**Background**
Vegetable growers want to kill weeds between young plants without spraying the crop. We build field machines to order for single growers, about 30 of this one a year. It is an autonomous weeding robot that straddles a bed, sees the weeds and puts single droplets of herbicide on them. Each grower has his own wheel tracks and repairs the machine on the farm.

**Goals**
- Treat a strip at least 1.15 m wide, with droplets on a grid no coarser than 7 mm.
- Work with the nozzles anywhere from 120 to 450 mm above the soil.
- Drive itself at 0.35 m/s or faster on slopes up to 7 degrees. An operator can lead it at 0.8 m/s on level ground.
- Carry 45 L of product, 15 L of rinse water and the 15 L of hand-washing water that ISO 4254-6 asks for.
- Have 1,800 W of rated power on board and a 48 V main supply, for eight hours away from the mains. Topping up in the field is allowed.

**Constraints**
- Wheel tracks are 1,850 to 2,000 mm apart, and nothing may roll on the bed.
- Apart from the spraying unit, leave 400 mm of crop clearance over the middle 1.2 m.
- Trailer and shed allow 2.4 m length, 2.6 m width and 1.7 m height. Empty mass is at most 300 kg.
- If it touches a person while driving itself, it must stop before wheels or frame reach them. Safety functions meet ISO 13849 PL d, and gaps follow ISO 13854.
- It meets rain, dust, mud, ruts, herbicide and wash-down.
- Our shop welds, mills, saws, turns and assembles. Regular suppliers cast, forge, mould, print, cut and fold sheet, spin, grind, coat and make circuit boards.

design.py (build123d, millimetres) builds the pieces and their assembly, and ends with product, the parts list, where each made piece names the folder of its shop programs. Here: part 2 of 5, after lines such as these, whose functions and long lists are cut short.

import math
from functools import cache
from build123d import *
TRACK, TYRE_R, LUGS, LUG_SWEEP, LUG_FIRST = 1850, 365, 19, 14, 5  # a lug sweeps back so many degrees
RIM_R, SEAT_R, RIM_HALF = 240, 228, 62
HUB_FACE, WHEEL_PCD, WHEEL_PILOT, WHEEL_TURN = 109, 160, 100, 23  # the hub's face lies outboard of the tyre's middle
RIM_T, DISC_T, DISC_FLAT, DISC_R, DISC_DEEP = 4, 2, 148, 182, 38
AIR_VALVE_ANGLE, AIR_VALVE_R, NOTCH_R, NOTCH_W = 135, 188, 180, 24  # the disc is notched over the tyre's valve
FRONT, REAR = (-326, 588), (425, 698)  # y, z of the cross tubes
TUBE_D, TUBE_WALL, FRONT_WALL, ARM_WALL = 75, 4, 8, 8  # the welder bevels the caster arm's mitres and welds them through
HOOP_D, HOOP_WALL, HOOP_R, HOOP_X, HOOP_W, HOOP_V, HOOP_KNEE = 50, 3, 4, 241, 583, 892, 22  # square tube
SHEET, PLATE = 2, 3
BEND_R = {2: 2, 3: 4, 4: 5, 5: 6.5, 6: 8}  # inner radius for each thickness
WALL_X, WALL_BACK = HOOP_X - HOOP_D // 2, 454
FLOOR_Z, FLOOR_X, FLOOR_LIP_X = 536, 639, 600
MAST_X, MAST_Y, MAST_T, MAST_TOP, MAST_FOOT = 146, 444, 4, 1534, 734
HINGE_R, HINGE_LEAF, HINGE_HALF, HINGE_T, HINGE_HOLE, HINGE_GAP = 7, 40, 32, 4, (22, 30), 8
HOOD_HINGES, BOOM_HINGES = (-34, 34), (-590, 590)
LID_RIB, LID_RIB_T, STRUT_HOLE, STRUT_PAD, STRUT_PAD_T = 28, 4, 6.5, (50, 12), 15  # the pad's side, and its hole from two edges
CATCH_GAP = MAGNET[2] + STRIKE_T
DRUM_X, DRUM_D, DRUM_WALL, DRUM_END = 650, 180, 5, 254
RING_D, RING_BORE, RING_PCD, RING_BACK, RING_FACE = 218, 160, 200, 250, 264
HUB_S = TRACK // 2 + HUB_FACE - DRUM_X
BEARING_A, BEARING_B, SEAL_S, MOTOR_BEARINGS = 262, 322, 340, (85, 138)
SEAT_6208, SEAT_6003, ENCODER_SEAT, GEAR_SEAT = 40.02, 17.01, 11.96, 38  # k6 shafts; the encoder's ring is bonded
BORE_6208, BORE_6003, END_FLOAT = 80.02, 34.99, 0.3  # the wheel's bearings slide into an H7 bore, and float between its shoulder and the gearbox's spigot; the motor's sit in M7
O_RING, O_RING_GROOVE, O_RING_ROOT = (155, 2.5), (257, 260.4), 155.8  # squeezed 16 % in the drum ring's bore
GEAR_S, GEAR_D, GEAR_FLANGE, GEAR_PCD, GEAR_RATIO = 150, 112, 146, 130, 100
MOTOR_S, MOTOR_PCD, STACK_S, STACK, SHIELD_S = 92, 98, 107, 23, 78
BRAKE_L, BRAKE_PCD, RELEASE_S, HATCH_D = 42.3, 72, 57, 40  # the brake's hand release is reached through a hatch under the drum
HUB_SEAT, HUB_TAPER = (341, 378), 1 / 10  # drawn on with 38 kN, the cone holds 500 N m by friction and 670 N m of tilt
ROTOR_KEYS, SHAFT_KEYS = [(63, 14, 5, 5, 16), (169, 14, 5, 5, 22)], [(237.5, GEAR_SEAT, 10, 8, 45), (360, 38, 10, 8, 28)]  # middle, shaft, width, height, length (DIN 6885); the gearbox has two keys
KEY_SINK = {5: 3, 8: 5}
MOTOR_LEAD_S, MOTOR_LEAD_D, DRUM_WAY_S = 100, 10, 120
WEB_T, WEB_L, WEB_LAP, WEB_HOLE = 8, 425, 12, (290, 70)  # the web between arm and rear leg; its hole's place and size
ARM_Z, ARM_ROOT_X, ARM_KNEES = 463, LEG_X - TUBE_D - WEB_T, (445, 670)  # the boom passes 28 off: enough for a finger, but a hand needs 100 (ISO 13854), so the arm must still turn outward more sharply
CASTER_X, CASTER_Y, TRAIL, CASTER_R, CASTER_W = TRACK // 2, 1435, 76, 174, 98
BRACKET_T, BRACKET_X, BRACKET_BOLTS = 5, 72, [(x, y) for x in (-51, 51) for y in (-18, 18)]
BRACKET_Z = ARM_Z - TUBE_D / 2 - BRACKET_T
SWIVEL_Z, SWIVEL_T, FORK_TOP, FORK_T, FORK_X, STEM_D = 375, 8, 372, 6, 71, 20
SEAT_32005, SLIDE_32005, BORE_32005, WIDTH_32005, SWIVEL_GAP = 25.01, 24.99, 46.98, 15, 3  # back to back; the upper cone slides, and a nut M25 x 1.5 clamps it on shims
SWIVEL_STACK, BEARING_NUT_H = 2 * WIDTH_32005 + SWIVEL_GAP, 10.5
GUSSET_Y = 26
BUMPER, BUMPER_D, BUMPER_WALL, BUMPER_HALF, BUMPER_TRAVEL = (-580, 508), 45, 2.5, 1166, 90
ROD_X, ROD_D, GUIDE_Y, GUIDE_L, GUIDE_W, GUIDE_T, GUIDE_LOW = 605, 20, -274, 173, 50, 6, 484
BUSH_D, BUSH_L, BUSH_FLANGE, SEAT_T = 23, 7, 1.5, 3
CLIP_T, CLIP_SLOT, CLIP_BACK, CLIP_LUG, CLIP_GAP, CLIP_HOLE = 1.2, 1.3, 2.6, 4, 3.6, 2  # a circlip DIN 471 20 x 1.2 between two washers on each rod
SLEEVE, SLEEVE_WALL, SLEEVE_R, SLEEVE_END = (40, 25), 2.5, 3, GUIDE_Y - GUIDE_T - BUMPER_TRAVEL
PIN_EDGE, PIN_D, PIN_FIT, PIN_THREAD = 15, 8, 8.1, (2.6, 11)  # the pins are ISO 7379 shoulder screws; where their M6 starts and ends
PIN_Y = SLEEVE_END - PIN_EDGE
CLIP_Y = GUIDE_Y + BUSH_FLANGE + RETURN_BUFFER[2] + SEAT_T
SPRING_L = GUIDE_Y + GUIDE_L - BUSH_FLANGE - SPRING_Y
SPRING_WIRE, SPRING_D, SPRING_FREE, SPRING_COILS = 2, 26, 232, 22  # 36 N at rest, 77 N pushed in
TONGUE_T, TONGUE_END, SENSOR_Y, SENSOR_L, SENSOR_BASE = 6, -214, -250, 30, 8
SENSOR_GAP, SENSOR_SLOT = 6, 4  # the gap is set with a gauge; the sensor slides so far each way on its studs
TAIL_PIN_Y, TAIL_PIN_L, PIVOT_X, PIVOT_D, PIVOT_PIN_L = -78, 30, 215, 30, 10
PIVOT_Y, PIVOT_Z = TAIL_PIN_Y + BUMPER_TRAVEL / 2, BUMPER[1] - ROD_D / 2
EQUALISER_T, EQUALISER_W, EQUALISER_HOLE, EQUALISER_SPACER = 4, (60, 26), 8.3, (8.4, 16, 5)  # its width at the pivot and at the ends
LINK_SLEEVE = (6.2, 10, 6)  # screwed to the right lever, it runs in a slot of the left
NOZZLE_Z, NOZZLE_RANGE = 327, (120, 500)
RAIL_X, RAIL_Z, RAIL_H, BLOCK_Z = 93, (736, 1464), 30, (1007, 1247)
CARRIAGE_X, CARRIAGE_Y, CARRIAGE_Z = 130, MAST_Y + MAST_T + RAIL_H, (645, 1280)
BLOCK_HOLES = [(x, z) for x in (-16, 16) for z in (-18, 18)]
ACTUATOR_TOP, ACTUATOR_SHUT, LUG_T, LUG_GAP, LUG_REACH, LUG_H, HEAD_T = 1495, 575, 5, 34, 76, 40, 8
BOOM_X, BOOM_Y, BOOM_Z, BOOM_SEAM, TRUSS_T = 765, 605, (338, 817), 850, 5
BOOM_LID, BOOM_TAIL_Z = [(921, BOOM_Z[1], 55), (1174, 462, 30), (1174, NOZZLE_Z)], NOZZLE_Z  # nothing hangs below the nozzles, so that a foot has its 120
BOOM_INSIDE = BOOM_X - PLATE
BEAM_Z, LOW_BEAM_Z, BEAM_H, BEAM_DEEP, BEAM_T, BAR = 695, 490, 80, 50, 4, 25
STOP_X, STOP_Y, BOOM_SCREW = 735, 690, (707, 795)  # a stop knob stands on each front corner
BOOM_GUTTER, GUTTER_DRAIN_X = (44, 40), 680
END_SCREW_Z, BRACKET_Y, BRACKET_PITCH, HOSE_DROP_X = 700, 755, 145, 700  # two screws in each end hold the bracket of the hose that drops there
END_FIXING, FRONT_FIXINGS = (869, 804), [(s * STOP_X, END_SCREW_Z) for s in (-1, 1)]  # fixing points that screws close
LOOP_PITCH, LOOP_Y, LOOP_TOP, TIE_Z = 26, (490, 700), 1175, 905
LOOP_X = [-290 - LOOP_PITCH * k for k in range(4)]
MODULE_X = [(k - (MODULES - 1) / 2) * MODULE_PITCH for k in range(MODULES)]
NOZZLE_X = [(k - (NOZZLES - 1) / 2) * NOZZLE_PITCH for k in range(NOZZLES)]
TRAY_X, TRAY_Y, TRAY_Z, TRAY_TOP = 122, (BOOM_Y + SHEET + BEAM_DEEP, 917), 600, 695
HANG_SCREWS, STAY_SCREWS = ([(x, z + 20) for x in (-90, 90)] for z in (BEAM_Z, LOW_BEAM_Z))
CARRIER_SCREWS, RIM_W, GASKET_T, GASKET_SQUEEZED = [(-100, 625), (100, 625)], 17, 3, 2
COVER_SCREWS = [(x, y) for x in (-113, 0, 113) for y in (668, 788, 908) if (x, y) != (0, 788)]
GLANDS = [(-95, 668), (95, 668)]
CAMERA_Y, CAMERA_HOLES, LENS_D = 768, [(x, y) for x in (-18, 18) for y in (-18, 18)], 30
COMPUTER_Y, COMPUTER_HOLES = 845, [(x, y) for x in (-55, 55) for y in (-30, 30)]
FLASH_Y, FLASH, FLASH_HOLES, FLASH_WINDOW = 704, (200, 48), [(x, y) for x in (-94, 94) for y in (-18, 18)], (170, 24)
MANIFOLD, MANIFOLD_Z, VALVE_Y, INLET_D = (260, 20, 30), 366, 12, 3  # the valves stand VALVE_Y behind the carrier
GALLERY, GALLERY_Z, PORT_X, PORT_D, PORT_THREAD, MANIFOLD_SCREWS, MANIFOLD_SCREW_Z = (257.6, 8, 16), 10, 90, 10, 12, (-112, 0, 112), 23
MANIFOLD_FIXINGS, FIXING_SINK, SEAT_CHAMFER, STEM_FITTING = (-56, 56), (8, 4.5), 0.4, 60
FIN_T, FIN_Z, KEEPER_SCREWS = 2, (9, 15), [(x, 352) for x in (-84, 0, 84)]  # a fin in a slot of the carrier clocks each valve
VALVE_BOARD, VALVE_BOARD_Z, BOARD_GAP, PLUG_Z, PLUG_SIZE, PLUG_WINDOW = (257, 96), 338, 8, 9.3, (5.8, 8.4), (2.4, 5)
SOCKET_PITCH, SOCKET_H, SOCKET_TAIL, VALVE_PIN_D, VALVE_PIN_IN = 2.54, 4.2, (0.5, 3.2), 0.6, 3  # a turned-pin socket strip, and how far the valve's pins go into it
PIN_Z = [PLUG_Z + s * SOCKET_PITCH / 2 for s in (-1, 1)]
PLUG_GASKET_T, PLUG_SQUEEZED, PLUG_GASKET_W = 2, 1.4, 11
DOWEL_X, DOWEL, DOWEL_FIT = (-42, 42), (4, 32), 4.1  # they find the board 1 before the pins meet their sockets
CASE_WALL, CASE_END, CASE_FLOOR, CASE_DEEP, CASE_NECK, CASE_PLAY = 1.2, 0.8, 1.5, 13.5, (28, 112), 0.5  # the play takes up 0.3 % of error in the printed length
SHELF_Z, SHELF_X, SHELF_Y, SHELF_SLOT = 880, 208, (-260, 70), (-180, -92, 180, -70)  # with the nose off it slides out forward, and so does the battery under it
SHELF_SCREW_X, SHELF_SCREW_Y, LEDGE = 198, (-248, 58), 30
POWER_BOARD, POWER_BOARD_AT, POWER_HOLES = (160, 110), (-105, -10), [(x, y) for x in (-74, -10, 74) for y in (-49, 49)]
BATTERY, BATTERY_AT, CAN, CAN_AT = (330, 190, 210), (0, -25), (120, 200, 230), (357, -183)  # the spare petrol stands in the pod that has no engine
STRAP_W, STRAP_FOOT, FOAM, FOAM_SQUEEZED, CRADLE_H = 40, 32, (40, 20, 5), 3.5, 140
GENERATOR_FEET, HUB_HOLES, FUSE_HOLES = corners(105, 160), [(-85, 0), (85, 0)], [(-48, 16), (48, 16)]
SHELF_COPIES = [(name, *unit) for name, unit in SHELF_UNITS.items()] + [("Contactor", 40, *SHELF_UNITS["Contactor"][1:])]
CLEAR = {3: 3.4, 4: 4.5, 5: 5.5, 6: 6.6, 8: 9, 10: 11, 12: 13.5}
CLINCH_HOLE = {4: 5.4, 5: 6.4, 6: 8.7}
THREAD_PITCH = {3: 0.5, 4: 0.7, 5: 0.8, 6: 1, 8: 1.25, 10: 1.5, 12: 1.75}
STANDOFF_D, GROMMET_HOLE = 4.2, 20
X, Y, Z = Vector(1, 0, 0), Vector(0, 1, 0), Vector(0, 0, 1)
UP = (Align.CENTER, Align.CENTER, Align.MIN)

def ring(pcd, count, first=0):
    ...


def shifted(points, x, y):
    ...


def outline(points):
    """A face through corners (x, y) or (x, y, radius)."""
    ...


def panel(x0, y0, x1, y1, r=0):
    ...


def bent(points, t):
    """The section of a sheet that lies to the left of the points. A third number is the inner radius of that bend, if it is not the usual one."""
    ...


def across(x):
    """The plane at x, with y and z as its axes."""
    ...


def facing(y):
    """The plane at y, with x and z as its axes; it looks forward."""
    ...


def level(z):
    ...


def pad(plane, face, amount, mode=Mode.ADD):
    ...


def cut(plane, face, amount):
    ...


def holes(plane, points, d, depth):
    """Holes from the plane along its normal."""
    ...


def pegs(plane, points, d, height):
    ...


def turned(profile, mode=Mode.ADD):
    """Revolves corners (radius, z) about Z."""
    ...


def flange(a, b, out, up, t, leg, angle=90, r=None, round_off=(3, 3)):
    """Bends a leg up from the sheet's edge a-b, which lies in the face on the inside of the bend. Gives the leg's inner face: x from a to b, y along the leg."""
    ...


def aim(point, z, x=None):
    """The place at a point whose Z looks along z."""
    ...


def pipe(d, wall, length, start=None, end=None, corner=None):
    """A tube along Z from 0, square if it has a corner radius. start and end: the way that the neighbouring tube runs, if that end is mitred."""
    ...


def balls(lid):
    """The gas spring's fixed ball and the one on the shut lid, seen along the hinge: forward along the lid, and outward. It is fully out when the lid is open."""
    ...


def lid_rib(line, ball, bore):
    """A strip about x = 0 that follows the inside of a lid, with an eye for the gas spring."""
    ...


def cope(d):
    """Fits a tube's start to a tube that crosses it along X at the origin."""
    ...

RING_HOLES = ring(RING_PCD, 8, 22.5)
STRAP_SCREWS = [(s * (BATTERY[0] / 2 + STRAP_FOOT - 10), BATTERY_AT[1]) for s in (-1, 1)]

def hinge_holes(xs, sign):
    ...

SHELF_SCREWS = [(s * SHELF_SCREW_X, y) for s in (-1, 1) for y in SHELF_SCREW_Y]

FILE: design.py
@cache
def make_shelf():
    on, x = level(SHELF_Z - SHEET), WALL_X - LEDGE - 6
    with BuildPart() as shelf:
        pad(on, panel(-SHELF_X, SHELF_Y[0], SHELF_X, SHELF_Y[1], 3), SHEET)
        for y, out in zip(SHELF_Y, (-Y, Y)):
            flange((-x, y, SHELF_Z - SHEET), (x, y, SHELF_Z - SHEET), out, -Z, SHEET, 12)
        for _, at_x, at_y, d, spots in SHELF_COPIES:
            holes(on, shifted(spots, at_x, at_y), CLEAR[d], SHEET)
        holes(on, shifted(POWER_HOLES, *POWER_BOARD_AT), STANDOFF_D, SHEET)
        cut(on, panel(*SHELF_SLOT, 10), SHEET)  # cables come up here
        holes(on, SHELF_SCREWS, CLEAR[5], SHEET)
    return shelf.part


@cache
def make_edge_trim():
    """Lines the shelf's slot."""
    def slot(by):
        x0, y0, x1, y1 = SHELF_SLOT
        return panel(x0 - by, y0 - by, x1 + by, y1 + by, 10 + by)

    with BuildPart() as trim:
        pad(level(SHELF_Z - SHEET - 1), slot(3), SHEET + 2)
        cut(level(SHELF_Z - SHEET), slot(3) - slot(0), SHEET)
        cut(level(SHELF_Z - SHEET - 1), slot(-1), SHEET + 2)
    return trim.part


STRAP_INSIDE = (BATTERY[0] / 2 + FOAM_SQUEEZED, BATTERY[1] / 2 + FOAM_SQUEEZED, BATTERY[2] + FOAM_SQUEEZED)


@cache
def make_battery_strap():
    """Holds the battery down and between four legs, on foam pads."""
    (x, y, high), foot = STRAP_INSIDE, BATTERY[0] / 2 + STRAP_FOOT
    with BuildPart() as strap:
        pad(facing(STRAP_W / 2), bent([(-foot, 0), (-x, 0), (-x, high), (x, high), (x, 0), (foot, 0)], PLATE), STRAP_W)
        pad(across(-STRAP_W / 2), bent([(-y, high - 32), (-y, high), (y, high), (y, high - 32)], PLATE), STRAP_W)
        holes(Plane.XY, shifted(STRAP_SCREWS, 0, -BATTERY_AT[1]), CLEAR[6], PLATE)
    return strap.part


@cache
def make_can_cradle():
    """Three sides of a pocket for the spare can; the floor's lip is the fourth."""
    x, y = CAN[0] / 2 + 2, CAN[1] / 2 + 2
    with BuildPart() as cradle:
        pad(Plane.XY, bent([(-x, -10), (-x, y), (x, y), (x, -10)], SHEET), CRADLE_H)
    return cradle.part


# ======== Drive cartridge, along Z from the drum's inner end

HOUSING_RIM, HOUSING_END, PILOT_R, GEAR_THREAD, GEAR_DRILL = 276, 352, RING_BORE / 2 - 0.1, 18, 22
HOUSING = [(41, DRUM_END), (PILOT_R - 1, DRUM_END), (PILOT_R, DRUM_END + 1), (PILOT_R, RING_FACE), (RING_D / 2, RING_FACE), (RING_D / 2, HOUSING_RIM - 1), (RING_D / 2 - 1, HOUSING_RIM),
           (82, HOUSING_RIM), (74, 284), (58, 284), (49, 298), (49, HOUSING_END - 1), (48, HOUSING_END), (30, HOUSING_END),
           (30, SEAL_S + 8.5), (35.98, SEAL_S + 8.5), (35.98, SEAL_S + 0.5), (36.5, SEAL_S), (BORE_6208 / 2, SEAL_S), (BORE_6208 / 2, DRUM_END + 1)]
GEAR_HOLES, MOTOR_HOLES = ring(GEAR_PCD, 6), ring(MOTOR_PCD, 4, 45)
BRAKE_HOLES = ring(BRAKE_PCD, 3, 90)


def blind_holes(plane, points, d, thread, drill, deep):
    """Tapped holes: the thread, the drill's run-out under it, and its point."""
    holes(plane, points, d, thread)
    holes(plane, points, drill, deep)
    with Locations(*[plane.location * Pos(*p, deep) for p in points]):
        Cone(drill / 2, 0, 0.3 * drill, align=UP, mode=Mode.SUBTRACT)


@cache
def make_bearing_housing():
    with BuildPart() as housing:
        turned(HOUSING)
        turned(band(O_RING_ROOT / 2, RING_BORE / 2, *O_RING_GROOVE), Mode.SUBTRACT)
        holes(level(RING_FACE), RING_HOLES, CLEAR[8], 12)
        blind_holes(level(DRUM_END), GEAR_HOLES, 8, GEAR_THREAD, 6.8, GEAR_DRILL)
    return housing.part


SHAFT_END, END_THREAD, END_DRILL, END_PLATE_T, END_BOSS, HUB_T = HUB_SEAT[1], 26, 32, 4, (56, 8), 17
HUB_END = SHAFT_END + 1.5  # the end plate's boss bears here


def cone(s):
    """The point of the hub's seat at s."""
    return 20 - (s - HUB_SEAT[0]) * HUB_TAPER / 2, s


WHEEL_SHAFT = [(0, 212), (GEAR_SEAT / 2 - 1, 212), (GEAR_SEAT / 2 - 0.01, 213), (GEAR_SEAT / 2 - 0.01, BEARING_A), (19.5, BEARING_A), (SEAT_6208 / 2, BEARING_A + 0.5), (SEAT_6208 / 2, BEARING_A + 18), (24, BEARING_A + 18), (24, BEARING_B),
               (SEAT_6208 / 2, BEARING_B), (SEAT_6208 / 2, SEAL_S), cone(HUB_SEAT[0]), cone(SHAFT_END - 1), (17, SHAFT_END), (0, SHAFT_END)]


def keyseats(keys, side=Y):
    for middle, d, wide, high, long in keys:
        with BuildSketch(Plane((0, 0, 0), Z, side).offset(d / 2 - KEY_SINK[high]), mode=Mode.PRIVATE) as seat:
            with Locations((middle, 0)):
                SlotOverall(long, wide)
        extrude(seat.sketch, amount=high, mode=Mode.SUBTRACT)


@cache
def make_wheel_shaft():
    with BuildPart() as shaft:
        turned(WHEEL_SHAFT)
        keyseats(SHAFT_KEYS)
        keyseats(SHAFT_KEYS[:1], -Y)
        blind_holes(Plane((0, 0, SHAFT_END), z_dir=-Z), [(0, 0)], 12, END_THREAD, 10.2, END_DRILL)
    return shaft.part


HUB = [(20.5, HUB_SEAT[0]), (26.5, HUB_SEAT[0]), (27.5, HUB_SEAT[0] + 1), (27.5, 356), (35, 356), (35, 362), (40, HUB_S - HUB_T), (94, HUB_S - HUB_T), (95, HUB_S - HUB_T + 1), (95, HUB_S), (WHEEL_PILOT / 2 - 0.1, HUB_S), (WHEEL_PILOT / 2 - 0.1, HUB_S + 2.5), (WHEEL_PILOT / 2 - 0.6, HUB_S + 3),
       (END_BOSS[0] / 2 + 0.7, HUB_S + 3), (END_BOSS[0] / 2 + 0.2, HUB_S + 2.5), (END_BOSS[0] / 2 + 0.2, HUB_END), cone(HUB_END), cone(HUB_SEAT[0] + 0.5)]
HUB_KEYWAY = 22.3
WHEEL_HOLES = ring(WHEEL_PCD, 4)


@cache
def make_hub():
    with BuildPart() as hub:
        turned(HUB)
        cut(level(SEAL_S), panel(0, -SHAFT_KEYS[1][2] / 2, HUB_KEYWAY, SHAFT_KEYS[1][2] / 2), 60)
        holes(level(HUB_S - HUB_T), WHEEL_HOLES, 12, HUB_T)
    return hub.part


END_PLATE_H = END_BOSS[1] + END_PLATE_T
END_PLATE = [(CLEAR[12] / 2, 0), (END_BOSS[0] / 2 - 1, 0), (END_BOSS[0] / 2, 1), (END_BOSS[0] / 2, END_BOSS[1]), (WHEEL_PILOT / 2 - 0.5, END_BOSS[1]), (WHEEL_PILOT / 2 - 0.5, END_PLATE_H), (CLEAR[12] / 2, END_PLATE_H)]


@cache
def make_end_plate():
    """Draws the hub up the shaft's cone."""
    with BuildPart() as plate:
        turned(END_PLATE)
    return plate.part


MOTOR_HOUSING = [(43, MOTOR_S), (GEAR_D / 2 - 0.5, MOTOR_S), (GEAR_D / 2, MOTOR_S + 0.5), (GEAR_D / 2, GEAR_S), (29.98, GEAR_S), (29.98, GEAR_S + 2.5), (29.48, GEAR_S + 3), (15, GEAR_S + 3), (15, 148), (BORE_6003 / 2, 148), (BORE_6003 / 2, 138.5), (18, 138),
                 (41.3, 138), (41.3, STACK_S + STACK), (42.525, STACK_S + STACK), (42.525, MOTOR_S + 0.5)]


@cache
def make_motor_housing():
    with BuildPart() as housing:
        turned(MOTOR_HOUSING)
        holes(level(MOTOR_S), MOTOR_HOLES, CLEAR[5], GEAR_S - MOTOR_S)
        holes(Plane.ZX, [(MOTOR_LEAD_S, 0)], MOTOR_LEAD_D, GEAR_D)
    return housing.part


SHIELD = [(15, SHIELD_S), (GEAR_D / 2 - 0.5, SHIELD_S), (GEAR_D / 2, SHIELD_S + 0.5), (GEAR_D / 2, MOTOR_S), (42.5, MOTOR_S), (42.5, MOTOR_S + 2.5), (42, MOTOR_S + 3), (18, MOTOR_S + 3), (BORE_6003 / 2, MOTOR_S + 2.5), (BORE_6003 / 2, MOTOR_BEARINGS[0] - END_FLOAT), (15, MOTOR_BEARINGS[0] - END_FLOAT)]  # clear of the bearing, so that the tie screws load no ball


@cache
def make_end_shield():
    with BuildPart() as shield:
        turned(SHIELD)
        holes(level(SHIELD_S), MOTOR_HOLES, CLEAR[5], 20)
        holes(level(SHIELD_S), BRAKE_HOLES, 4, 20)
    return shield.part


ROTOR_SHAFT = [(0, 18), (5.5, 18), (ENCODER_SEAT / 2, 18.5), (ENCODER_SEAT / 2, 36), (6.5, 36), (6.99, 36.5), (6.99, 85), (SEAT_6003 / 2, 85), (SEAT_6003 / 2, 95), (11, 95), (11, 102), (27.5, 102), (27.5, STACK_S - 2),
               (25.485, STACK_S - 2), (25.485, 131.5), (25, 132), (11, 132), (11, 138), (SEAT_6003 / 2, 138), (SEAT_6003 / 2, 148), (6.99, 148), (6.99, 182.5), (6.5, 183), (0, 183)]


@cache
def make_rotor_shaft():
    with BuildPart() as shaft:
        turned(ROTOR_SHAFT)
        keyseats(ROTOR_KEYS)
    return shaft.part


def band(inner, outer, low, high):
    return [(inner, low), (outer, low), (outer, high), (inner, high)]


@cache
def make_ring(bore, outside, wide):
    """A bearing's ring, a washer or a sleeve."""
    with BuildPart() as part:
        turned(band(bore / 2, outside / 2, 0, wide))
    return part.part


@cache
def make_wheel_bearing(race):
    """6208; the row of balls is drawn as a bead on the inner ring"""
    with BuildPart() as part:
        turned({"inner": band(20, 26, 0, 18), "outer": band(34, 40, 0, 18)}[race])
        with Locations((0, 0, 9)):
            Torus(30, 6) if race == "inner" else Torus(30, 6.03, mode=Mode.SUBTRACT)
    return part.part


@cache
def make_key(wide, high, long):
    with BuildPart() as key:
        with BuildSketch():
            SlotOverall(long, wide)
        extrude(amount=high)
    return key.part


@cache
def make_stator():
    with BuildPart() as stator:
        turned(band(31.5, 42.5, 0, STACK))
        with PolarLocations(31.5, 18):
            Box(2.4, 1.2, STACK, align=UP, mode=Mode.SUBTRACT)
    return stator.part


@cache
def make_windings():
    with BuildPart() as windings:
        turned([(32.8, 0), (40.3, 0), (40.3, 4), (38.8, 5.5), (34.3, 5.5), (32.8, 4)])
        with Locations((0, 0, 1.5)), PolarLocations(36.5, 18):
            Box(10, 1, 5, align=UP, mode=Mode.SUBTRACT)
    return windings.part


@cache
def make_rotor():
    with BuildPart() as rotor:
        turned(band(25.5, 30.9, -2, STACK + 2))
        with Locations((0, 0, -2)), PolarLocations(30.9, 20):
            Box(6, 0.5, STACK + 4, align=UP, mode=Mode.SUBTRACT)
    return rotor.part


BRAKE_SOCKET_R, ENCODER_SOCKET, MOTOR_SOCKET = 50, (34, 12), (65, 12)  # from the axis, and along it


@cache
def make_brake():
    """Flange, sleeves, armature and coil body; the mounting face lies on z = 0. The hand release points to +y, with its switch beside it, and is drawn fixed"""
    lever = SHIELD_S - RELEASE_S
    with BuildPart() as brake:
        turned(band(43, 47, lever - 4, lever + 4))
        split(bisect_by=Plane.ZX, keep=Keep.TOP)
        pegs(Plane.ZX.offset(46), [(lever, 0)], 8, 20)
        pegs(Plane.ZX.offset(64), [(lever, 0)], 14, 12)
        turned(band(12.5, 43.5, 0, 6))
        turned([(12.5, 12.1), (43, 12.1), (43, 17), (43.5, 17.2), (43.5, BRAKE_L - 1), (42.5, BRAKE_L), (12.5, BRAKE_L)])
        block((20, 14, 11), 1, lever + 6, (0, 47))  # the switch, which opens as the release is pulled
        pegs(level(6), BRAKE_HOLES, 8, 7)
        pegs(level(BRAKE_L - 18), [(0, -BRAKE_SOCKET_R)], 15, 16)  # socket
        holes(Plane.XY, BRAKE_HOLES, 4.3, BRAKE_L)
    return brake.part


@cache
def make_motor_socket():
    """Its spigot is potted into the housing's lead hole; it stands on z = 0 and its mouth looks to -x."""
    high = MOTOR_SOCKET[0] - GEAR_D / 2
    with BuildPart() as part:
        block((16, 16, high + 7), 2)
        pegs(across(-MOTOR_SOCKET[1]), [(0, high)], 13, 6)
        pegs(level(-10), [(0, 0)], MOTOR_LEAD_D - 0.1, 10)
    return part.part


@cache
def make_hatch_plug():
    """Its rim lies under the drum, at z = 0; water runs out by its slot."""
    r = HATCH_D / 2
    with BuildPart() as plug:
        turned([(0, 3), (r + 4, 3, 2), (r + 4, 0), (r, 0), (r, -7), (r - 1, -8), (r - 3, -8), (r - 3, 0), (0, 0)])
        cut(level(-8), panel(r - 6, -2, r + 5, 2), 11)
    return plug.part


@cache
def make_brake_disc():
    with BuildPart() as disc:
        turned([(7, 6), (31, 6), (31, 12), (12, 12), (12, 24), (7, 24)])
        cut(Plane.XY, panel(-2.5, 0, 2.5, 9.3), 30)
    return disc.part


@cache
def make_encoder():
    with BuildPart() as encoder:
        turned([(17, 0), (42, 0), (42, 2), (24, 2), (24, 21), (23, 22), (0, 22), (0, 19), (17, 19)])
        pegs(facing(-23), [(0, ENCODER_SOCKET[1])], 12, ENCODER_SOCKET[0] - 23)
        holes(Plane.XY, BRAKE_HOLES, 4.3, 2)
    return encoder.part

@cache
def make_gearbox():
    with BuildPart() as case:
        turned([(30, GEAR_S), (GEAR_D / 2, GEAR_S), (GEAR_D / 2, 176), (54, 178), (54, 212), (GEAR_D / 2, 214), (GEAR_D / 2, 240), (GEAR_FLANGE / 2, 240), (GEAR_FLANGE / 2, DRUM_END), (39.98, DRUM_END), (39.98, BEARING_A - END_FLOAT), (34, BEARING_A - END_FLOAT), (34, 261), (28, 261), (28, 210), (31, 210), (31, 204), (13, 204), (13, 154), (9.6, 154), (9.6, 153.5), (30, 153.5)])
        holes(level(240), GEAR_HOLES, CLEAR[8], 14)
        holes(level(GEAR_S), MOTOR_HOLES, 5, 14)
    return case.part


@cache
def make_gearbox_input():
    with BuildPart() as sleeve:
        turned([(7, 154.05), (12.95, 154.05), (12.95, 204), (0, 204), (0, 183.05), (7, 183.05)])
        cut(level(154), panel(-2.5, 0, 2.5, 9.3), 29.05)
    return sleeve.part


@cache
def make_gearbox_output():
    """The gearbox carries it, 1 clear of the wheel shaft's end and of its bearing."""
    r = GEAR_SEAT / 2
    with BuildPart() as sleeve:
        turned([(0, 204.05), (30.95, 204.05), (30.95, 209.95), (27.95, 209.95), (27.95, BEARING_A - 1), (r + 0.5, BEARING_A - 1), (r, BEARING_A - 1.5), (r, 211), (0, 211)])
        cut(level(211), panel(-5, -r - 3.3, 5, r + 3.3), 51)
    return sleeve.part


@cache
def make_seal():
    with BuildPart() as seal:
        turned([(36, 0), (36, 8), (29.5, 8), (29.5, 5), (27.1, 2.3), (29.5, 0.5), (31, 0.5), (31, 5.5), (33.5, 5.5), (33.5, 0)])
    return seal.part


@cache
def make_o_ring(bore, cord):
    with BuildPart() as part:
        Torus((bore + cord) / 2, cord / 2)
    return part.part


# ======== Wheels, about Z


def both_sides(side):
    return side + [(r, -z, *rest) for r, z, *rest in side[::-1]]


@cache
def make_tyre():
    outside = [(SEAT_R, RIM_HALF - 4), (RIM_R + 2, RIM_HALF - 4), (272, 80, 45), (312, 75), (327, 70), (337, 58), (345, 22)]
    inside = [(SEAT_R, 50), (RIM_R + 2, 50), (272, 69), (320, 64), (331, 52), (337, 20)]
    shoulder, wide, back = 76, 19, TYRE_R * math.radians(LUG_SWEEP)
    with BuildPart() as lug:
        turned([(316, 70), (316, shoulder), (TYRE_R, shoulder), (TYRE_R, -30), (341, -30), (341, 20), (333, 56)])
        pad(across(280), outline([(back - wide / 2, -8), (back + wide / 2 + 4, -2), (32, 50), (wide / 2, shoulder + 6), (-wide / 2, shoulder + 6), (14, 42)]), 100, Mode.INTERSECT)
    chevron = [lug.part, lug.part.mirror(Plane.XY).rotate(Axis.Z, 180 / LUGS)]
    with BuildPart() as tyre:
        turned(both_sides(outside) + both_sides(inside)[::-1])
        add([half.rotate(Axis.Z, LUG_FIRST + 360 * k / LUGS) for k in range(LUGS) for half in chevron])
    return tyre.part


@cache
def make_rim():
    half, face = RIM_HALF, HUB_FACE
    with BuildPart() as rim:
        lip = [(RIM_R, half + 2), (RIM_R - 5, half + 2), (SEAT_R - 3, half - 2), (SEAT_R - 3, 34), (203, 22)]
        seat = [(206, 20), (SEAT_R, 32), (SEAT_R, half - 4), (RIM_R, half - 4)]
        turned(lip + [(r, -z) for r, z in lip[::-1]] + [(r, -z) for r, z in seat[::-1]] + seat)
        turned([(WHEEL_PILOT / 2, face), (141, face), (172, face - 40), (172, 24), (204, 8), (204, 12), (175, 26), (175, face - 38), (143, face + RIM_T), (WHEEL_PILOT / 2, face + RIM_T)])
        holes(level(face), WHEEL_HOLES, CLEAR[12], RIM_T)
        pegs(level(17), ring(2 * AIR_VALVE_R, 1, AIR_VALVE_ANGLE), 9, 52)
    return rim.part


DISC = [(WHEEL_PILOT / 2 + 0.5, 0), (DISC_FLAT - 1, 0, 6), (DISC_R - 1.5, -DISC_DEEP)]  # the inner face


@cache
def make_hub_disc():
    with BuildPart() as disc:
        revolve(Plane.XZ * bent(DISC, DISC_T), Axis.Z)
        holes(Plane.XY, WHEEL_HOLES, CLEAR[12], DISC_T)
        with BuildSketch(level(DISC_T).rotated((0, 0, AIR_VALVE_ANGLE))):
            with Locations((NOTCH_R + NOTCH_W / 2, 0)):
                SlotCenterToCenter(NOTCH_W, NOTCH_W)
        extrude(amount=-2 * DISC_DEEP, mode=Mode.SUBTRACT)
    return disc.part


# ======== Caster

ARM = [Vector(ARM_ROOT_X, 0, TYRE_R), Vector(ARM_ROOT_X, ARM_KNEES[0], ARM_Z), Vector(CASTER_X, ARM_KNEES[1], ARM_Z), Vector(CASTER_X, CASTER_Y + GUSSET_Y + BRACKET_T, ARM_Z)]
ARM_WAYS = [(b - a).normalized() for a, b in zip(ARM, ARM[1:])]
ARM_PLANES = [Plane(ARM[0], X, ARM_WAYS[0]), Plane(ARM[1], ARM_WAYS[1].cross(Z), ARM_WAYS[1]), Plane(ARM[2], X, ARM_WAYS[2])]


def arm_cuts(k):
    """Length of the arm's k-th tube, and the ways of its neighbours as it sees them."""
    plane = ARM_PLANES[k]
    return (ARM[k + 1] - ARM[k]).length, *(plane.to_local_coords(plane.origin + ARM_WAYS[n]) if 0 <= n < 3 else None for n in (k - 1, k + 1))


@cache
def make_arm_root():
    with BuildPart() as tube:
        add(pipe(TUBE_D, ARM_WALL, *arm_cuts(0)))
        cope(DRUM_D)
    return tube.part


@cache
def make_arm_web():
    """Welded to the flanks of arm and rear leg and to the drum, so that the caster's moment bypasses the drum's wall."""
    arm, leg = Vector(ARM_WAYS[0].Y, ARM_WAYS[0].Z), Vector(REAR[0], REAR[1] - TYRE_R).normalized()
    below, above, hole = arm.cross(Z) * WEB_LAP, Z.cross(leg) * WEB_LAP, (arm + leg).normalized() * WEB_HOLE[0]
    with BuildPart() as web:
        pad(Plane.XY, outline([(p.X, p.Y, r) for p, r in ((below, 0), (below + arm * WEB_L, 8), ((arm + leg).normalized() * (WEB_L - 50), 120), (above + leg * WEB_L, 8), (above, 0))]), WEB_T)
        holes(Plane.XY, [(0, 0)], DRUM_D, WEB_T)
        holes(Plane.XY, [(hole.X, hole.Y)], WEB_HOLE[1], WEB_T)
    return web.part


@cache
def make_arm_knee():
    return pipe(TUBE_D, ARM_WALL, *arm_cuts(1))


@cache
def make_arm_tube():
    return pipe(TUBE_D, ARM_WALL, *arm_cuts(2))


@cache
def make_arm_cap():
    with BuildPart() as cap:
        Cylinder(TUBE_D / 2 - 1, PLATE, align=UP)
        holes(Plane.XY, [(0, -22)], 4, PLATE)  # vent and drain
    return cap.part


@cache
def make_caster_bracket():
    high = TUBE_D + BRACKET_T + 2
    with BuildPart() as bracket:
        pad(facing(38), bent([(-BRACKET_X, high), (-BRACKET_X, 0), (BRACKET_X, 0), (BRACKET_X, high)], BRACKET_T), 76)
        for x in (-BRACKET_X, BRACKET_X - BRACKET_T):
            pad(across(x), outline([(38, 12), (80, 24, 4), (80, high - 16, 4), (38, high)]), BRACKET_T)
        holes(Plane.XY, BRACKET_BOLTS, CLEAR[8], BRACKET_T)
    return bracket.part


@cache
def make_gusset():
    """Four of these lie between the arm's tube and the bracket's corners."""
    x, r = BRACKET_X - BRACKET_T, TUBE_D / 2
    with BuildPart() as gusset:
        pad(Plane.XY, outline([(18, 0), (x - 8, 0), (x, 8), (x, r), (18, r)]), BRACKET_T)
        holes(Plane.XY, [(0, r)], TUBE_D, BRACKET_T)
    return gusset.part


SWIVEL_H = BRACKET_Z - SWIVEL_Z
SWIVEL = [(24, 0), (28, 0), (29, 1), (29, SWIVEL_H - SWIVEL_T - 3), (32, SWIVEL_H - SWIVEL_T), (63, SWIVEL_H - SWIVEL_T), (64, SWIVEL_H - SWIVEL_T + 1), (64, SWIVEL_H),
          (24, SWIVEL_H), (BORE_32005 / 2, SWIVEL_H - 0.5), (BORE_32005 / 2, WIDTH_32005 + SWIVEL_GAP), (20, WIDTH_32005 + SWIVEL_GAP), (20, WIDTH_32005), (BORE_32005 / 2, WIDTH_32005), (BORE_32005 / 2, 0.5)]


@cache
def make_swivel_housing():
    with BuildPart() as housing:
        turned(SWIVEL)
        holes(Plane.XY, BRACKET_BOLTS, CLEAR[8], SWIVEL_H)
    return housing.part


COLLAR = SWIVEL_Z - FORK_TOP
STEM = [(0, -COLLAR - 5), (STEM_D / 2 - 0.1, -COLLAR - 5), (STEM_D / 2 - 0.1, -COLLAR), (15.5, -COLLAR), (15.5, 0), (SEAT_32005 / 2, 0), (SEAT_32005 / 2, WIDTH_32005), (SLIDE_32005 / 2, WIDTH_32005 + 1),
        (SLIDE_32005 / 2, SWIVEL_H - 1.5), (11.5, SWIVEL_H - 0.5), (0, SWIVEL_H - 0.5)]


@cache
def make_stem():
    with BuildPart() as stem:
        turned(STEM)
    return stem.part


@cache
def make_taper_bearing(race):
    """32005; the cone's wide face lies on z = 0."""
    with BuildPart() as part:
        turned({"inner": [(12.5, 0), (22, 0), (22, 3.4), (18, WIDTH_32005), (12.5, WIDTH_32005)], "outer": [(22.05, 3.5), (23.5, 3.5), (23.5, WIDTH_32005), (18.1, WIDTH_32005)]}[race])
    return part.part


@cache
def make_bearing_nut():
    """GUK, with a nylon insert. A socket goes into its slots from above, and draws it to 50 N m."""
    with BuildPart() as nut:
        turned([(12.5, 0), (16.5, 0), (20, 1.5), (20, 7), (17.5, 7), (17, BEARING_NUT_H), (12.5, BEARING_NUT_H)])
        with PolarLocations(20, 4):
            Box(5, 5, 7, align=UP, mode=Mode.SUBTRACT)
    return nut.part


@cache
def make_fork():
    axle, knee = CASTER_R, FORK_TOP - 30
    with BuildPart() as fork:
        pad(facing(150), bent([(FORK_X, 100), (FORK_X, knee), (FORK_X - 30, FORK_TOP), (30 - FORK_X, FORK_TOP), (-FORK_X, knee), (-FORK_X, 100)], FORK_T), 200)
        pad(across(-80), outline([(-30, 400), (-30, knee - 12), (TRAIL - 12, axle - 22, 18), (TRAIL + 30, axle - 22, 18), (52, knee - 12), (52, 400)]), 160, Mode.INTERSECT)
        holes(level(FORK_TOP - FORK_T), [(0, 0)], STEM_D, FORK_T)
        holes(across(-FORK_X), [(TRAIL, axle)], 12.5, 2 * FORK_X)
    return fork.part


@cache
def make_caster_tyre():
    half, rows = CASTER_W / 2, 26
    with BuildPart() as tyre:
        turned([(82, 26), (104, half + 2, 24), (CASTER_R, half - 2, 38), (CASTER_R, 2 - half, 38), (104, -half - 2, 24), (82, -26), (82, -20), (106, 4 - half, 18), (CASTER_R - 8, 9 - half, 30), (CASTER_R - 8, half - 9, 30), (106, half - 4, 18), (82, 20)])
        for z, lean, sink, first in ((0, 0, CASTER_R, 0), (19, 23, CASTER_R - 3, 180 / rows), (-19, -23, CASTER_R - 3, 180 / rows)):
            with Locations(*[Rot(0, 0, first + 360 * k / rows) * Pos(sink, 0, z) * Rot(0, -lean, 0) * Rot(45, 0, 0) for k in range(rows)]):
                Box(6, 18, 18, mode=Mode.SUBTRACT)  # diamond tread
    return tyre.part


@cache
def make_caster_rim():
    with BuildPart() as rim:
        side = [(10, 44), (22, 44), (24, 12), (66, 8), (76, 30), (88, 34), (89, 32), (82, 26)]
        turned(side + [(r, -z) for r, z in side[::-1]])
    return rim.part


# ======== Bumper


@cache
def make_bumper_bar():
    with BuildPart() as bar:
        add(Pos(0, 0, -BUMPER_HALF) * pipe(BUMPER_D, BUMPER_WALL, 2 * BUMPER_HALF))
    return bar.part


@cache
def make_bumper_plug():
    with BuildPart() as plug:
        turned([(0, 4), (BUMPER_D / 2, 4, 3), (BUMPER_D / 2, 0), (20.5, 0), (20.5, -13), (19, -16), (15, -16), (15, 0), (0, 0)])  # 1 tight in the bar
    return plug.part


SLEEVE_L, SLEEVE_PIN = SLEEVE_END - BUMPER[0], PIN_Y - BUMPER[0]


@cache
def make_bumper_sleeve():
    """The rod hangs in it on an upright fitted pin, so that the bar puts no moment on the guides. Its end is the inner stop."""
    with BuildPart() as sleeve:
        with BuildSketch():
            RectangleRounded(*SLEEVE, SLEEVE_R)
            RectangleRounded(*[side - 2 * SLEEVE_WALL for side in SLEEVE], SLEEVE_R - SLEEVE_WALL, mode=Mode.SUBTRACT)
        extrude(amount=SLEEVE_L)
        cope(BUMPER_D)
        holes(Plane.ZX.offset(-SLEEVE[1]), [(SLEEVE_PIN, 0)], PIN_FIT, 2 * SLEEVE[1])
    return sleeve.part


ROD_HOLES = (0, TAIL_PIN_Y - PIN_Y)
ROD_END, ROD_GROOVE, ROD_GROOVE_D, ROD_NOSE_D = ROD_HOLES[1] + PIN_EDGE, CLIP_Y - PIN_Y, 19, 19.7  # the groove takes a circlip DIN 471 20 x 1.2, whose front washer comes back against the buffer
ROD = [(0, -PIN_EDGE), (9, -PIN_EDGE), (ROD_NOSE_D / 2, 1 - PIN_EDGE), (ROD_NOSE_D / 2, PIN_EDGE + 1), (ROD_D / 2, PIN_EDGE + 2),
       (ROD_D / 2, ROD_GROOVE), (ROD_GROOVE_D / 2, ROD_GROOVE), (ROD_GROOVE_D / 2, ROD_GROOVE + CLIP_SLOT), (ROD_D / 2, ROD_GROOVE + CLIP_SLOT), (ROD_D / 2, ROD_END - 1), (ROD_D / 2 - 1, ROD_END), (0, ROD_END)]


@cache
def make_bumper_rod():
    with BuildPart() as rod:
        turned(ROD)
        holes(Plane.ZX.offset(-ROD_D), [(z, 0) for z in ROD_HOLES], PIN_FIT, 2 * ROD_D)
    return rod.part


EQUALISER_ARM = Vector(ROD_X - PIVOT_X, TAIL_PIN_Y - PIVOT_Y)  # from the left pivot to its rod's pin
EQUALISER_TAIL = EQUALISER_ARM * (PIVOT_X / EQUALISER_ARM.X)  # from the pin in the middle to that pivot


def equaliser(slotted):
    """Two of these levers, pinned to each other in the middle, make both rods go in together wherever the bar is struck. The pivot lies at the origin, and the rod toward +x."""
    arm, tail, (wide, end) = EQUALISER_ARM.length, EQUALISER_TAIL.length, EQUALISER_W
    slots = [(EQUALISER_ARM.X, arm, EQUALISER_HOLE), (-tail, tail - 2 * PIVOT_X, LINK_SLEEVE[1] + EQUALISER_HOLE - PIN_D)]
    with BuildPart() as lever:
        pad(Plane.XY, outline(both_sides([(-tail - end / 2, end / 2, 10), (0, wide / 2, 200), (arm + end / 2, end / 2, 10)])), EQUALISER_T)
        holes(Plane.XY, [(0, 0)], EQUALISER_HOLE, EQUALISER_T)
        holes(Plane.XY, [(-tail, 0)], LINK_SLEEVE[0], EQUALISER_T)
        for near, far, high in slots if slotted else slots[:1]:
            with BuildSketch():
                with Locations(((near + far) / 2, 0)):
                    SlotCenterToCenter(far - near + 2, high)
            extrude(amount=EQUALISER_T, mode=Mode.SUBTRACT)
    return lever.part


@cache
def make_left_equaliser():
    return equaliser(True)


@cache
def make_right_equaliser():
    return equaliser(False)


PIVOT_H, PIVOT_THREAD, PIVOT_DRILL = FLOOR_Z - PLATE - PIVOT_Z, 14, 18


@cache
def make_pivot_post():
    """Welded under the floor, where a side wall stiffens it."""
    with BuildPart() as post:
        Cylinder(PIVOT_D / 2, PIVOT_H, align=UP)
        blind_holes(Plane.XY, [(0, 0)], 6, PIVOT_THREAD, 5, PIVOT_DRILL)
    return post.part


GUIDE_TOP = FLOOR_Z - PLATE
GUIDE_SECTION = both_sides([(GUIDE_TOP, GUIDE_W / 2), (GUIDE_TOP - 40, GUIDE_W / 2), (GUIDE_TOP - 40, GUIDE_W / 2 - PLATE), (GUIDE_TOP - PLATE, GUIDE_W / 2 - PLATE)])  # z, x of a channel 50 x 40 x 3


@cache
def make_bumper_guide():
    with BuildPart() as guide:
        pad(facing(GUIDE_Y + GUIDE_L), outline([(x, z) for z, x in GUIDE_SECTION]), GUIDE_L)
    return guide.part


@cache
def make_guide_plate():
    """Closes each end of a guide; the pair is reamed in line after welding."""
    x, low, top = GUIDE_W / 2, GUIDE_LOW - BUMPER[1], GUIDE_TOP - BUMPER[1]
    with BuildPart() as plate:
        pad(Plane.XY, outline([(-x, low, 8), (x, low, 8), (x, top), (-x, top)]), GUIDE_T)
        holes(Plane.XY, [(0, 0)], BUSH_D, GUIDE_T)
    return plate.part


@cache
def make_guide_bush():
    bore, seat, low = ROD_D / 2 + 0.06, BUSH_D / 2 + 0.02, BUSH_FLANGE - BUSH_L
    with BuildPart() as bush:
        turned([(bore, low), (seat, low), (seat, 0), (15, 0), (15, BUSH_FLANGE), (bore, BUSH_FLANGE)])
    return bush.part


@cache
def make_bumper_spring():
    return make_ring(SPRING_D - 2 * SPRING_WIRE, SPRING_D, SPRING_L)


@cache
def make_tongue():
    """The sensor hangs in its window and sees the window's rear edge, which leaves its range after 4."""
    with BuildPart() as tongue:
        on, window = level(BUMPER[1] - TONGUE_T / 2), SENSOR_Y - SENSOR_L / 2 - BUMPER_TRAVEL - 5
        side = [(28, BUMPER[0] + BUMPER_D / 2), (28, window - 22), (38, window - 10), (38, TONGUE_END, 8)]
        pad(on, outline(side + [(-p[0], *p[1:]) for p in side[::-1]]), TONGUE_T)
        cut(on, panel(-30, window, 30, SENSOR_Y + SENSOR_L / 2 + SENSOR_GAP, 5), TONGUE_T)
    return tongue.part


# ======== Lift and boom


@cache
def make_carriage():
    back, (low, high) = BOOM_Y - TRUSS_T, CARRIAGE_Z
    with BuildPart() as carriage:
        pad(level(low), bent([(-CARRIAGE_X, back), (-CARRIAGE_X, CARRIAGE_Y), (CARRIAGE_X, CARRIAGE_Y), (CARRIAGE_X, back)], MAST_T), high - low)
        cut(across(-CARRIAGE_X), outline([(back, 1150), (560, 1170), (520, high), (back, high)]), 2 * CARRIAGE_X)
        web = facing(CARRIAGE_Y + MAST_T)
        holes(web, [p for s in (-1, 1) for z in BLOCK_Z for p in shifted(BLOCK_HOLES, s * RAIL_X, z)], CLEAR[5], MAST_T)
        for z in (800, 950, 1100):
            cut(web, panel(-55, z, 55, z + 120, 30), MAST_T)
    return carriage.part


@cache
def make_truss():
    """The slanted stays between carriage and boom."""
    on, low = facing(BOOM_Y), CARRIAGE_Z[0]
    with BuildPart() as truss:
        pad(on, outline([(-490, low + 90, 10), (-160, low, 10), (160, low, 10), (490, low + 90, 10), (490, 760), (143, 1152), (122, 1152), (122, 830, 10), (-122, 830, 10), (-122, 1152), (-143, 1152), (-490, 760)]), TRUSS_T)
        for s in (-1, 1):
            cut(on, outline([(s * 157, 1110, 2), (s * 410, 825, 4), (s * 296, 825, 4)]), TRUSS_T)
            cut(on, outline([(s * 140, 1103, 2), (s * 276, 825, 4), (s * 140, 825, 4)]), TRUSS_T)
    return truss.part


LUG_X = (-LUG_GAP / 2 - LUG_T, LUG_GAP / 2)


def eye_plate(length, r):
    with BuildPart() as lug:
        pad(Plane.XY, outline([(0, -LUG_H / 2), (length, -LUG_H / 2, r), (length, LUG_H / 2, r), (0, LUG_H / 2)]), LUG_T)
        holes(Plane.XY, [(LUG_REACH, 0)], 10.5, LUG_T)
    return lug.part


@cache
def make_lug():
    """A pair of these holds the actuator's upper eye."""
    return eye_plate(LUG_REACH + 18, 14)


@cache
def make_foot_lug():
    """A pair of these holds the lower eye, and bridges from the truss to the carriage's web."""
    return eye_plate(BOOM_Y - TRUSS_T - CARRIAGE_Y - MAST_T, 0)


BOOM_HINGE = aim((0, BOOM_SEAM, BOOM_Z[1]), Z, X)


@cache
def make_boom_hood():
    x, (low, top) = BOOM_INSIDE, BOOM_Z
    with BuildPart() as hood:
        pad(across(-x), bent([(BOOM_SEAM - HINGE_GAP, top), (BOOM_Y, top), (BOOM_Y, low), (BOOM_Y + 25, low)], SHEET), 2 * x)
        on = level(top - SHEET)
        holes(on, [(s * STOP_X, STOP_Y) for s in (-1, 1)], 22.5, SHEET)
        holes(on, [(at, LOOP_Y[1]) for at in LOOP_X], GROMMET_HOLE, SHEET)
        holes(Plane(BOOM_HINGE).offset(-SHEET), hinge_holes(BOOM_HINGES, -1), CLINCH_HOLE[5], SHEET)
        holes(facing(BOOM_Y + SHEET), [BOOM_SCREW], CLEAR[6], SHEET)
        holes(facing(BOOM_Y + SHEET), FRONT_FIXINGS, CLINCH_HOLE[5], SHEET)
        holes(on, shifted(HUB_HOLES, 0, 700), CLEAR[4], SHEET)
    return hood.part


@cache
def make_boom_gutter():
    """Welded under the hood's rear edge: it carries the hinges, and takes the rain from the seam out past the modules."""
    (wide, deep), front, top = BOOM_GUTTER, BOOM_SEAM - HINGE_GAP - 6, BOOM_Z[1] - SHEET
    with BuildPart() as gutter:
        pad(across(-BOOM_INSIDE), bent([(front, top), (front, top - deep), (front + wide, top - deep), (front + wide, top - deep / 2)], PLATE), 2 * BOOM_INSIDE)
        holes(level(top - deep), [(s * GUTTER_DRAIN_X, front + wide / 2) for s in (-1, 1)], 10, PLATE)
    return gutter.part


BRACKET_HOLES, BRACKET_DROP = [(s * BRACKET_PITCH / 2, 0) for s in (-1, 1)], 30


@cache
def make_boom_end():
    low, top = BOOM_Z
    (knee, _, r), (back, waist, _) = BOOM_LID[:2]
    with BuildPart() as end:
        pad(Plane.YZ, outline([(BOOM_Y, low), (BOOM_Y + 30, low), (back - 40, BOOM_TAIL_Z), (back - 5, BOOM_TAIL_Z), (back - 5, waist - 2, 27), (knee - 3, top - 5, r - 3), (BOOM_SEAM - 3, top - 5), (BOOM_SEAM - 3, top), (BOOM_Y, top, 4)]), PLATE)
        holes(Plane.YZ, shifted(BRACKET_HOLES, BRACKET_Y, END_SCREW_Z), CLEAR[5], PLATE)
        holes(Plane.YZ, [END_FIXING], CLINCH_HOLE[5], PLATE)
    return end.part


@cache
def make_hose_bracket():
    """Its back lies on x = 0, against the boom's end."""
    reach, long = BOOM_INSIDE - HOSE_DROP_X, BRACKET_PITCH + 24
    with BuildPart() as bracket:
        pad(facing(long / 2), bent([(0, 12), (0, -BRACKET_DROP), (reach + GROMMET_HOLE, -BRACKET_DROP)], SHEET), long)
        holes(Plane.YZ, BRACKET_HOLES, CLINCH_HOLE[5], SHEET)
        holes(level(-BRACKET_DROP), [(reach, 0)], GROMMET_HOLE, SHEET)
    return bracket.part


@cache
def make_boom_lid():
    x = BOOM_X + 10
    with BuildPart() as lid:
        pad(across(-x), bent(BOOM_LID[::-1] + [(BOOM_SEAM + HINGE_GAP, BOOM_Z[1])], SHEET), 2 * x)
        holes(Plane(BOOM_HINGE).offset(-SHEET), hinge_holes(BOOM_HINGES, 1), CLINCH_HOLE[5], SHEET)
    return lid.part


BOOM_BALLS, BOOM_SEAT = [(BOOM_SEAM + p.X, BOOM_Z[1] + HINGE_R + p.Y) for p in balls("boom")], BOOM_INSIDE - STRUT_PAD_T
BAR_Y, BAR_Z = BOOM_LID[-1][0] - SHEET - CATCH_GAP, BOOM_TAIL_Z + 2 + BAR / 2


@cache
def make_boom_rib():
    with BuildPart() as rib:
        lid_rib([(BOOM_LID[-1][0], 380), *BOOM_LID[1::-1], (BOOM_SEAM + HINGE_GAP, BOOM_Z[1])], BOOM_BALLS[1], CLINCH_HOLE[6])
        top = BOOM_Z[1] - SHEET
        cut(across(-LID_RIB_T / 2), outline([(BOOM_SEAM, top - 2), (BOOM_SEAM + 62, top - LID_RIB - 2), (BOOM_SEAM, top - LID_RIB - 2)]), LID_RIB_T)  # clears the gutter
    return rib.part


@cache
def make_strut_pad():
    """Spreads the gas spring's push over the boom's end."""
    side, edge = STRUT_PAD
    with BuildPart() as part:
        pad(Plane.XY, panel(edge - side, edge - side, edge, edge), STRUT_PAD_T)
        holes(Plane.XY, [(0, 0)], 6, STRUT_PAD_T)
    return part.part


BEAM_SECTION = both_sides([(0, BEAM_H / 2), (-BEAM_DEEP, BEAM_H / 2), (-BEAM_DEEP, BEAM_H / 2 - BEAM_T), (-BEAM_T, BEAM_H / 2 - BEAM_T)])
BEAM_HOLES = [(at + x, z - BEAM_Z) for at in MODULE_X for x, z in HANG_SCREWS]


@cache
def make_beam():
    """A channel along X, with its back on y = 0."""
    with BuildPart() as beam:
        pad(across(-BOOM_INSIDE), outline(BEAM_SECTION), 2 * BOOM_INSIDE)
        holes(facing(0), BEAM_HOLES, CLINCH_HOLE[6], BEAM_T)
    return beam.part


@cache
def make_boom_bar():
    return pipe(BAR, SHEET, 2 * BOOM_INSIDE, corner=HOOP_R)


# ======== Droplet module, about its own middle in x


RIM_Z = TRAY_TOP - SHEET


@cache
def make_module_tray():
    """With its sides and rim it is welded tight; what is screwed through it goes in with thread sealant."""
    front, back = TRAY_Y
    with BuildPart() as tray:
        pad(across(-TRAY_X), bent([(front, BEAM_Z + BEAM_H / 2), (front, TRAY_Z), (back, TRAY_Z), (back, RIM_Z)], SHEET), 2 * TRAY_X)
        on = level(TRAY_Z)
        holes(on, [(0, CAMERA_Y)], LENS_D + 1, SHEET)
        holes(on, shifted(CAMERA_HOLES, 0, CAMERA_Y), CLEAR[3], SHEET)
        holes(on, shifted(COMPUTER_HOLES, 0, COMPUTER_Y), CLEAR[4], SHEET)
        holes(on, shifted(FLASH_HOLES, 0, FLASH_Y), STANDOFF_D, SHEET)
        cut(on, panel(-FLASH_WINDOW[0] / 2, FLASH_Y - FLASH_WINDOW[1] / 2, FLASH_WINDOW[0] / 2, FLASH_Y + FLASH_WINDOW[1] / 2, 5), SHEET)
        holes(facing(front + SHEET), HANG_SCREWS, CLEAR[6], SHEET)
        holes(facing(back), CARRIER_SCREWS, CLINCH_HOLE[5], SHEET)
        holes(facing(back), GLANDS, 12.5, SHEET)
    return tray.part


@cache
def make_module_side():
    front, back, low, r = TRAY_Y[0] + SHEET, TRAY_Y[1] - SHEET, TRAY_Z + SHEET, BEND_R[SHEET]
    with BuildPart() as side:
        pad(Plane.YZ, outline([(front, low, r), (back, low, r), (back, RIM_Z), (front, RIM_Z)]), SHEET)
    return side.part


def module_top(t, hole_d, clear=0, opening=True):
    """clear: of the tray's tall front."""
    front, back = TRAY_Y[0] + SHEET, TRAY_Y[1]
    with BuildPart() as top:
        pad(Plane.XY, panel(-TRAY_X, front + clear, TRAY_X, back), t)
        if opening:
            cut(Plane.XY, panel(RIM_W - TRAY_X, front + RIM_W, TRAY_X - RIM_W, back - RIM_W, 4), t)
        holes(Plane.XY, COVER_SCREWS, hole_d, t)
    return top.part


@cache
def make_module_rim():
    return module_top(SHEET, CLINCH_HOLE[4])


@cache
def make_module_gasket():
    return module_top(GASKET_T, CLEAR[4], 1)


@cache
def make_module_cover():
    return module_top(SHEET, CLEAR[4], 1, False)


@cache
def make_flash_window():
    x, y = FLASH_WINDOW[0] / 2 + 10, FLASH_WINDOW[1] / 2 + 10
    with BuildPart() as window:
        pad(Plane.XY, panel(-x, -y, x, y, 8), SHEET)
    return window.part


CARRIER_Y = TRAY_Y[1] + SHEET
KEEPER_TOP, FIXING_Z = NOZZLE_Z + 5, MANIFOLD_Z + MANIFOLD_SCREW_Z

@cache
def make_valve_carrier():
    x, on, (low, high) = MANIFOLD[0] / 2, facing(CARRIER_Y), (NOZZLE_Z + z for z in FIN_Z)
    with BuildPart() as carrier:
        pad(on, panel(-x, low - 1, x, 640, 1), SHEET)
        with Locations(*[(at, CARRIER_Y - SHEET / 2, low - 1) for at in NOZZLE_X]):
            Box(FIN_T + 0.2, SHEET, high - low + 2, align=UP, mode=Mode.SUBTRACT)
        holes(on, CARRIER_SCREWS, CLEAR[5], SHEET)
        holes(on, [(at, FIXING_Z) for at in MANIFOLD_SCREWS + MANIFOLD_FIXINGS] + KEEPER_SCREWS, CLINCH_HOLE[4], SHEET)
        cut(on, panel(-70, 460, 70, 590, 30), SHEET)
        for at, z in STAY_SCREWS:  # slots, for what welding leaves between the beams
            cut(on, panel(at - CLEAR[6] / 2, z - 4.5, at + CLEAR[6] / 2, z + 4.5, 3), SHEET)
    return carrier.part


@cache
def make_valve_keeper():
    """Holds the valves up in their seats; with it and the board's case off, each pulls out alone."""
    x, low, front = MANIFOLD[0] / 2, KEEPER_TOP - SHEET, TRAY_Y[1] - SHEET
    y, r = CARRIER_Y + VALVE_Y, 1.8
    with BuildPart() as keeper:
        pad(across(-x), bent([(front, KEEPER_SCREWS[0][1] + 8), (front, low), (y + 12, low)], SHEET), 2 * x)
        holes(level(low), [(at, y) for at in NOZZLE_X[1:-1]], 2 * r, SHEET)
        for s in (-1, 1):  # the outer two are open to the edge
            cut(level(low), outline([(s * (NOZZLE_X[-1] - r), y - r, 1.5), (s * (x + 1), y - r), (s * (x + 1), y + r), (s * (NOZZLE_X[-1] - r), y + r, 1.5)]), SHEET)
        holes(facing(front + SHEET), KEEPER_SCREWS, CLEAR[4], SHEET)
    return keeper.part


@cache
def make_manifold():
    """Its front face lies on y = 0 and its underside on z = 0."""
    long, deep, high = MANIFOLD
    with BuildPart() as manifold:
        Box(long, deep, high, align=(Align.CENTER, Align.MIN, Align.MIN))
        with BuildSketch(facing(deep)):
            with Locations((0, GALLERY_Z)):
                SlotOverall(*GALLERY[:2])
        extrude(amount=GALLERY[2], mode=Mode.SUBTRACT)
        holes(Plane.XY, [(x, VALVE_Y) for x in NOZZLE_X], INLET_D, GALLERY_Z)
        with Locations(*[(x, VALVE_Y) for x in NOZZLE_X]):
            Cone(INLET_D / 2 + SEAT_CHAMFER, INLET_D / 2, SEAT_CHAMFER, align=UP, mode=Mode.SUBTRACT)
        holes(facing(deep), [(x, MANIFOLD_SCREW_Z) for x in MANIFOLD_SCREWS + MANIFOLD_FIXINGS], CLEAR[4], deep)
        holes(facing(deep), [(x, MANIFOLD_SCREW_Z) for x in MANIFOLD_FIXINGS], *FIXING_SINK)
        holes(facing(deep), [(x, MANIFOLD_SCREW_Z) for x in DOWEL_X], DOWEL[0], deep)
        holes(level(GALLERY_Z), [(-PORT_X, deep / 2), (PORT_X, deep / 2)], PORT_D - THREAD_PITCH[PORT_D], high)
        holes(level(high - PORT_THREAD), [(-PORT_X, deep / 2), (PORT_X, deep / 2)], PORT_D, PORT_THREAD)
    return manifold.part


@cache
def make_manifold_strip():
    with BuildPart() as strip:
        pad(Plane.XY, panel(-MANIFOLD[0] / 2, -7, MANIFOLD[0] / 2, 7, 1), SHEET)
    return strip.part


CASE_LOW = SHEET - BOARD_GAP  # the case's outer face, from the board's underside


@cache
def make_valve():
    """The nozzle's tip lies at the origin. The fin points to -y, and its shoulder bears on the carrier; the plug's sealing face with its two coil pins looks to +y."""
    top, inlet, board, (wide, high) = MANIFOLD_Z - NOZZLE_Z, INLET_D / 2 - 0.015, MANIFOLD[1] - VALVE_Y + BOARD_GAP, PLUG_SIZE
    low, face, tip = VALVE_BOARD_Z - NOZZLE_Z, board + CASE_LOW - PLUG_SQUEEZED, board - SOCKET_H + VALVE_PIN_IN
    with BuildPart() as valve:
        turned([(0.5, 0), (1, 0), (1.4, 0.6), (1.4, 5), (3, 5), (3, top), (inlet, top), (inlet, top + 5), (1.1, top + 5.5), (0.5, top + 5.5)])
        pad(level(FIN_Z[0]), panel(-FIN_T / 2, 0.2 - VALVE_Y - SHEET, FIN_T / 2, -2), FIN_Z[1] - FIN_Z[0])
        pad(level(FIN_Z[0]), panel(-FIN_T, -VALVE_Y, FIN_T, -2), FIN_Z[1] - FIN_Z[0])
        pad(level(low + PLUG_Z - high / 2), panel(-wide / 2, 0.7, wide / 2, face), high)
        pegs(facing(tip), [(0, low + z) for z in PIN_Z], VALVE_PIN_D, tip - face)
    return valve.part


@cache
def make_valve_socket():
    """It stands on z = 0, with its solder tails below. Each contact has a funnel, and spring fingers that are drawn 0.02 tight on the pin."""
    contacts, (tail_d, tail) = [(0, z - PLUG_Z) for z in PIN_Z], SOCKET_TAIL
    with BuildPart() as part:
        Box(SOCKET_PITCH, 2 * SOCKET_PITCH, SOCKET_H, align=UP)
        pegs(level(-tail), contacts, tail_d, tail)
        holes(level(0.5), contacts, VALVE_PIN_D - 0.02, SOCKET_H)
        with Locations(*[(*at, SOCKET_H - 0.5) for at in contacts]):
            Cone(VALVE_PIN_D / 2, 0.7, 0.5, align=UP, mode=Mode.SUBTRACT)
    return part.part


VALVE_BOARD_HOLES, VALVE_BOARD_DOWELS = ([(-x, FIXING_Z - VALVE_BOARD_Z) for x in xs] for xs in (MANIFOLD_SCREWS, DOWEL_X))
SOCKET_HOLE, CASE_HOLE = 0.8, DOWEL[0] + 2 * CASE_PLAY
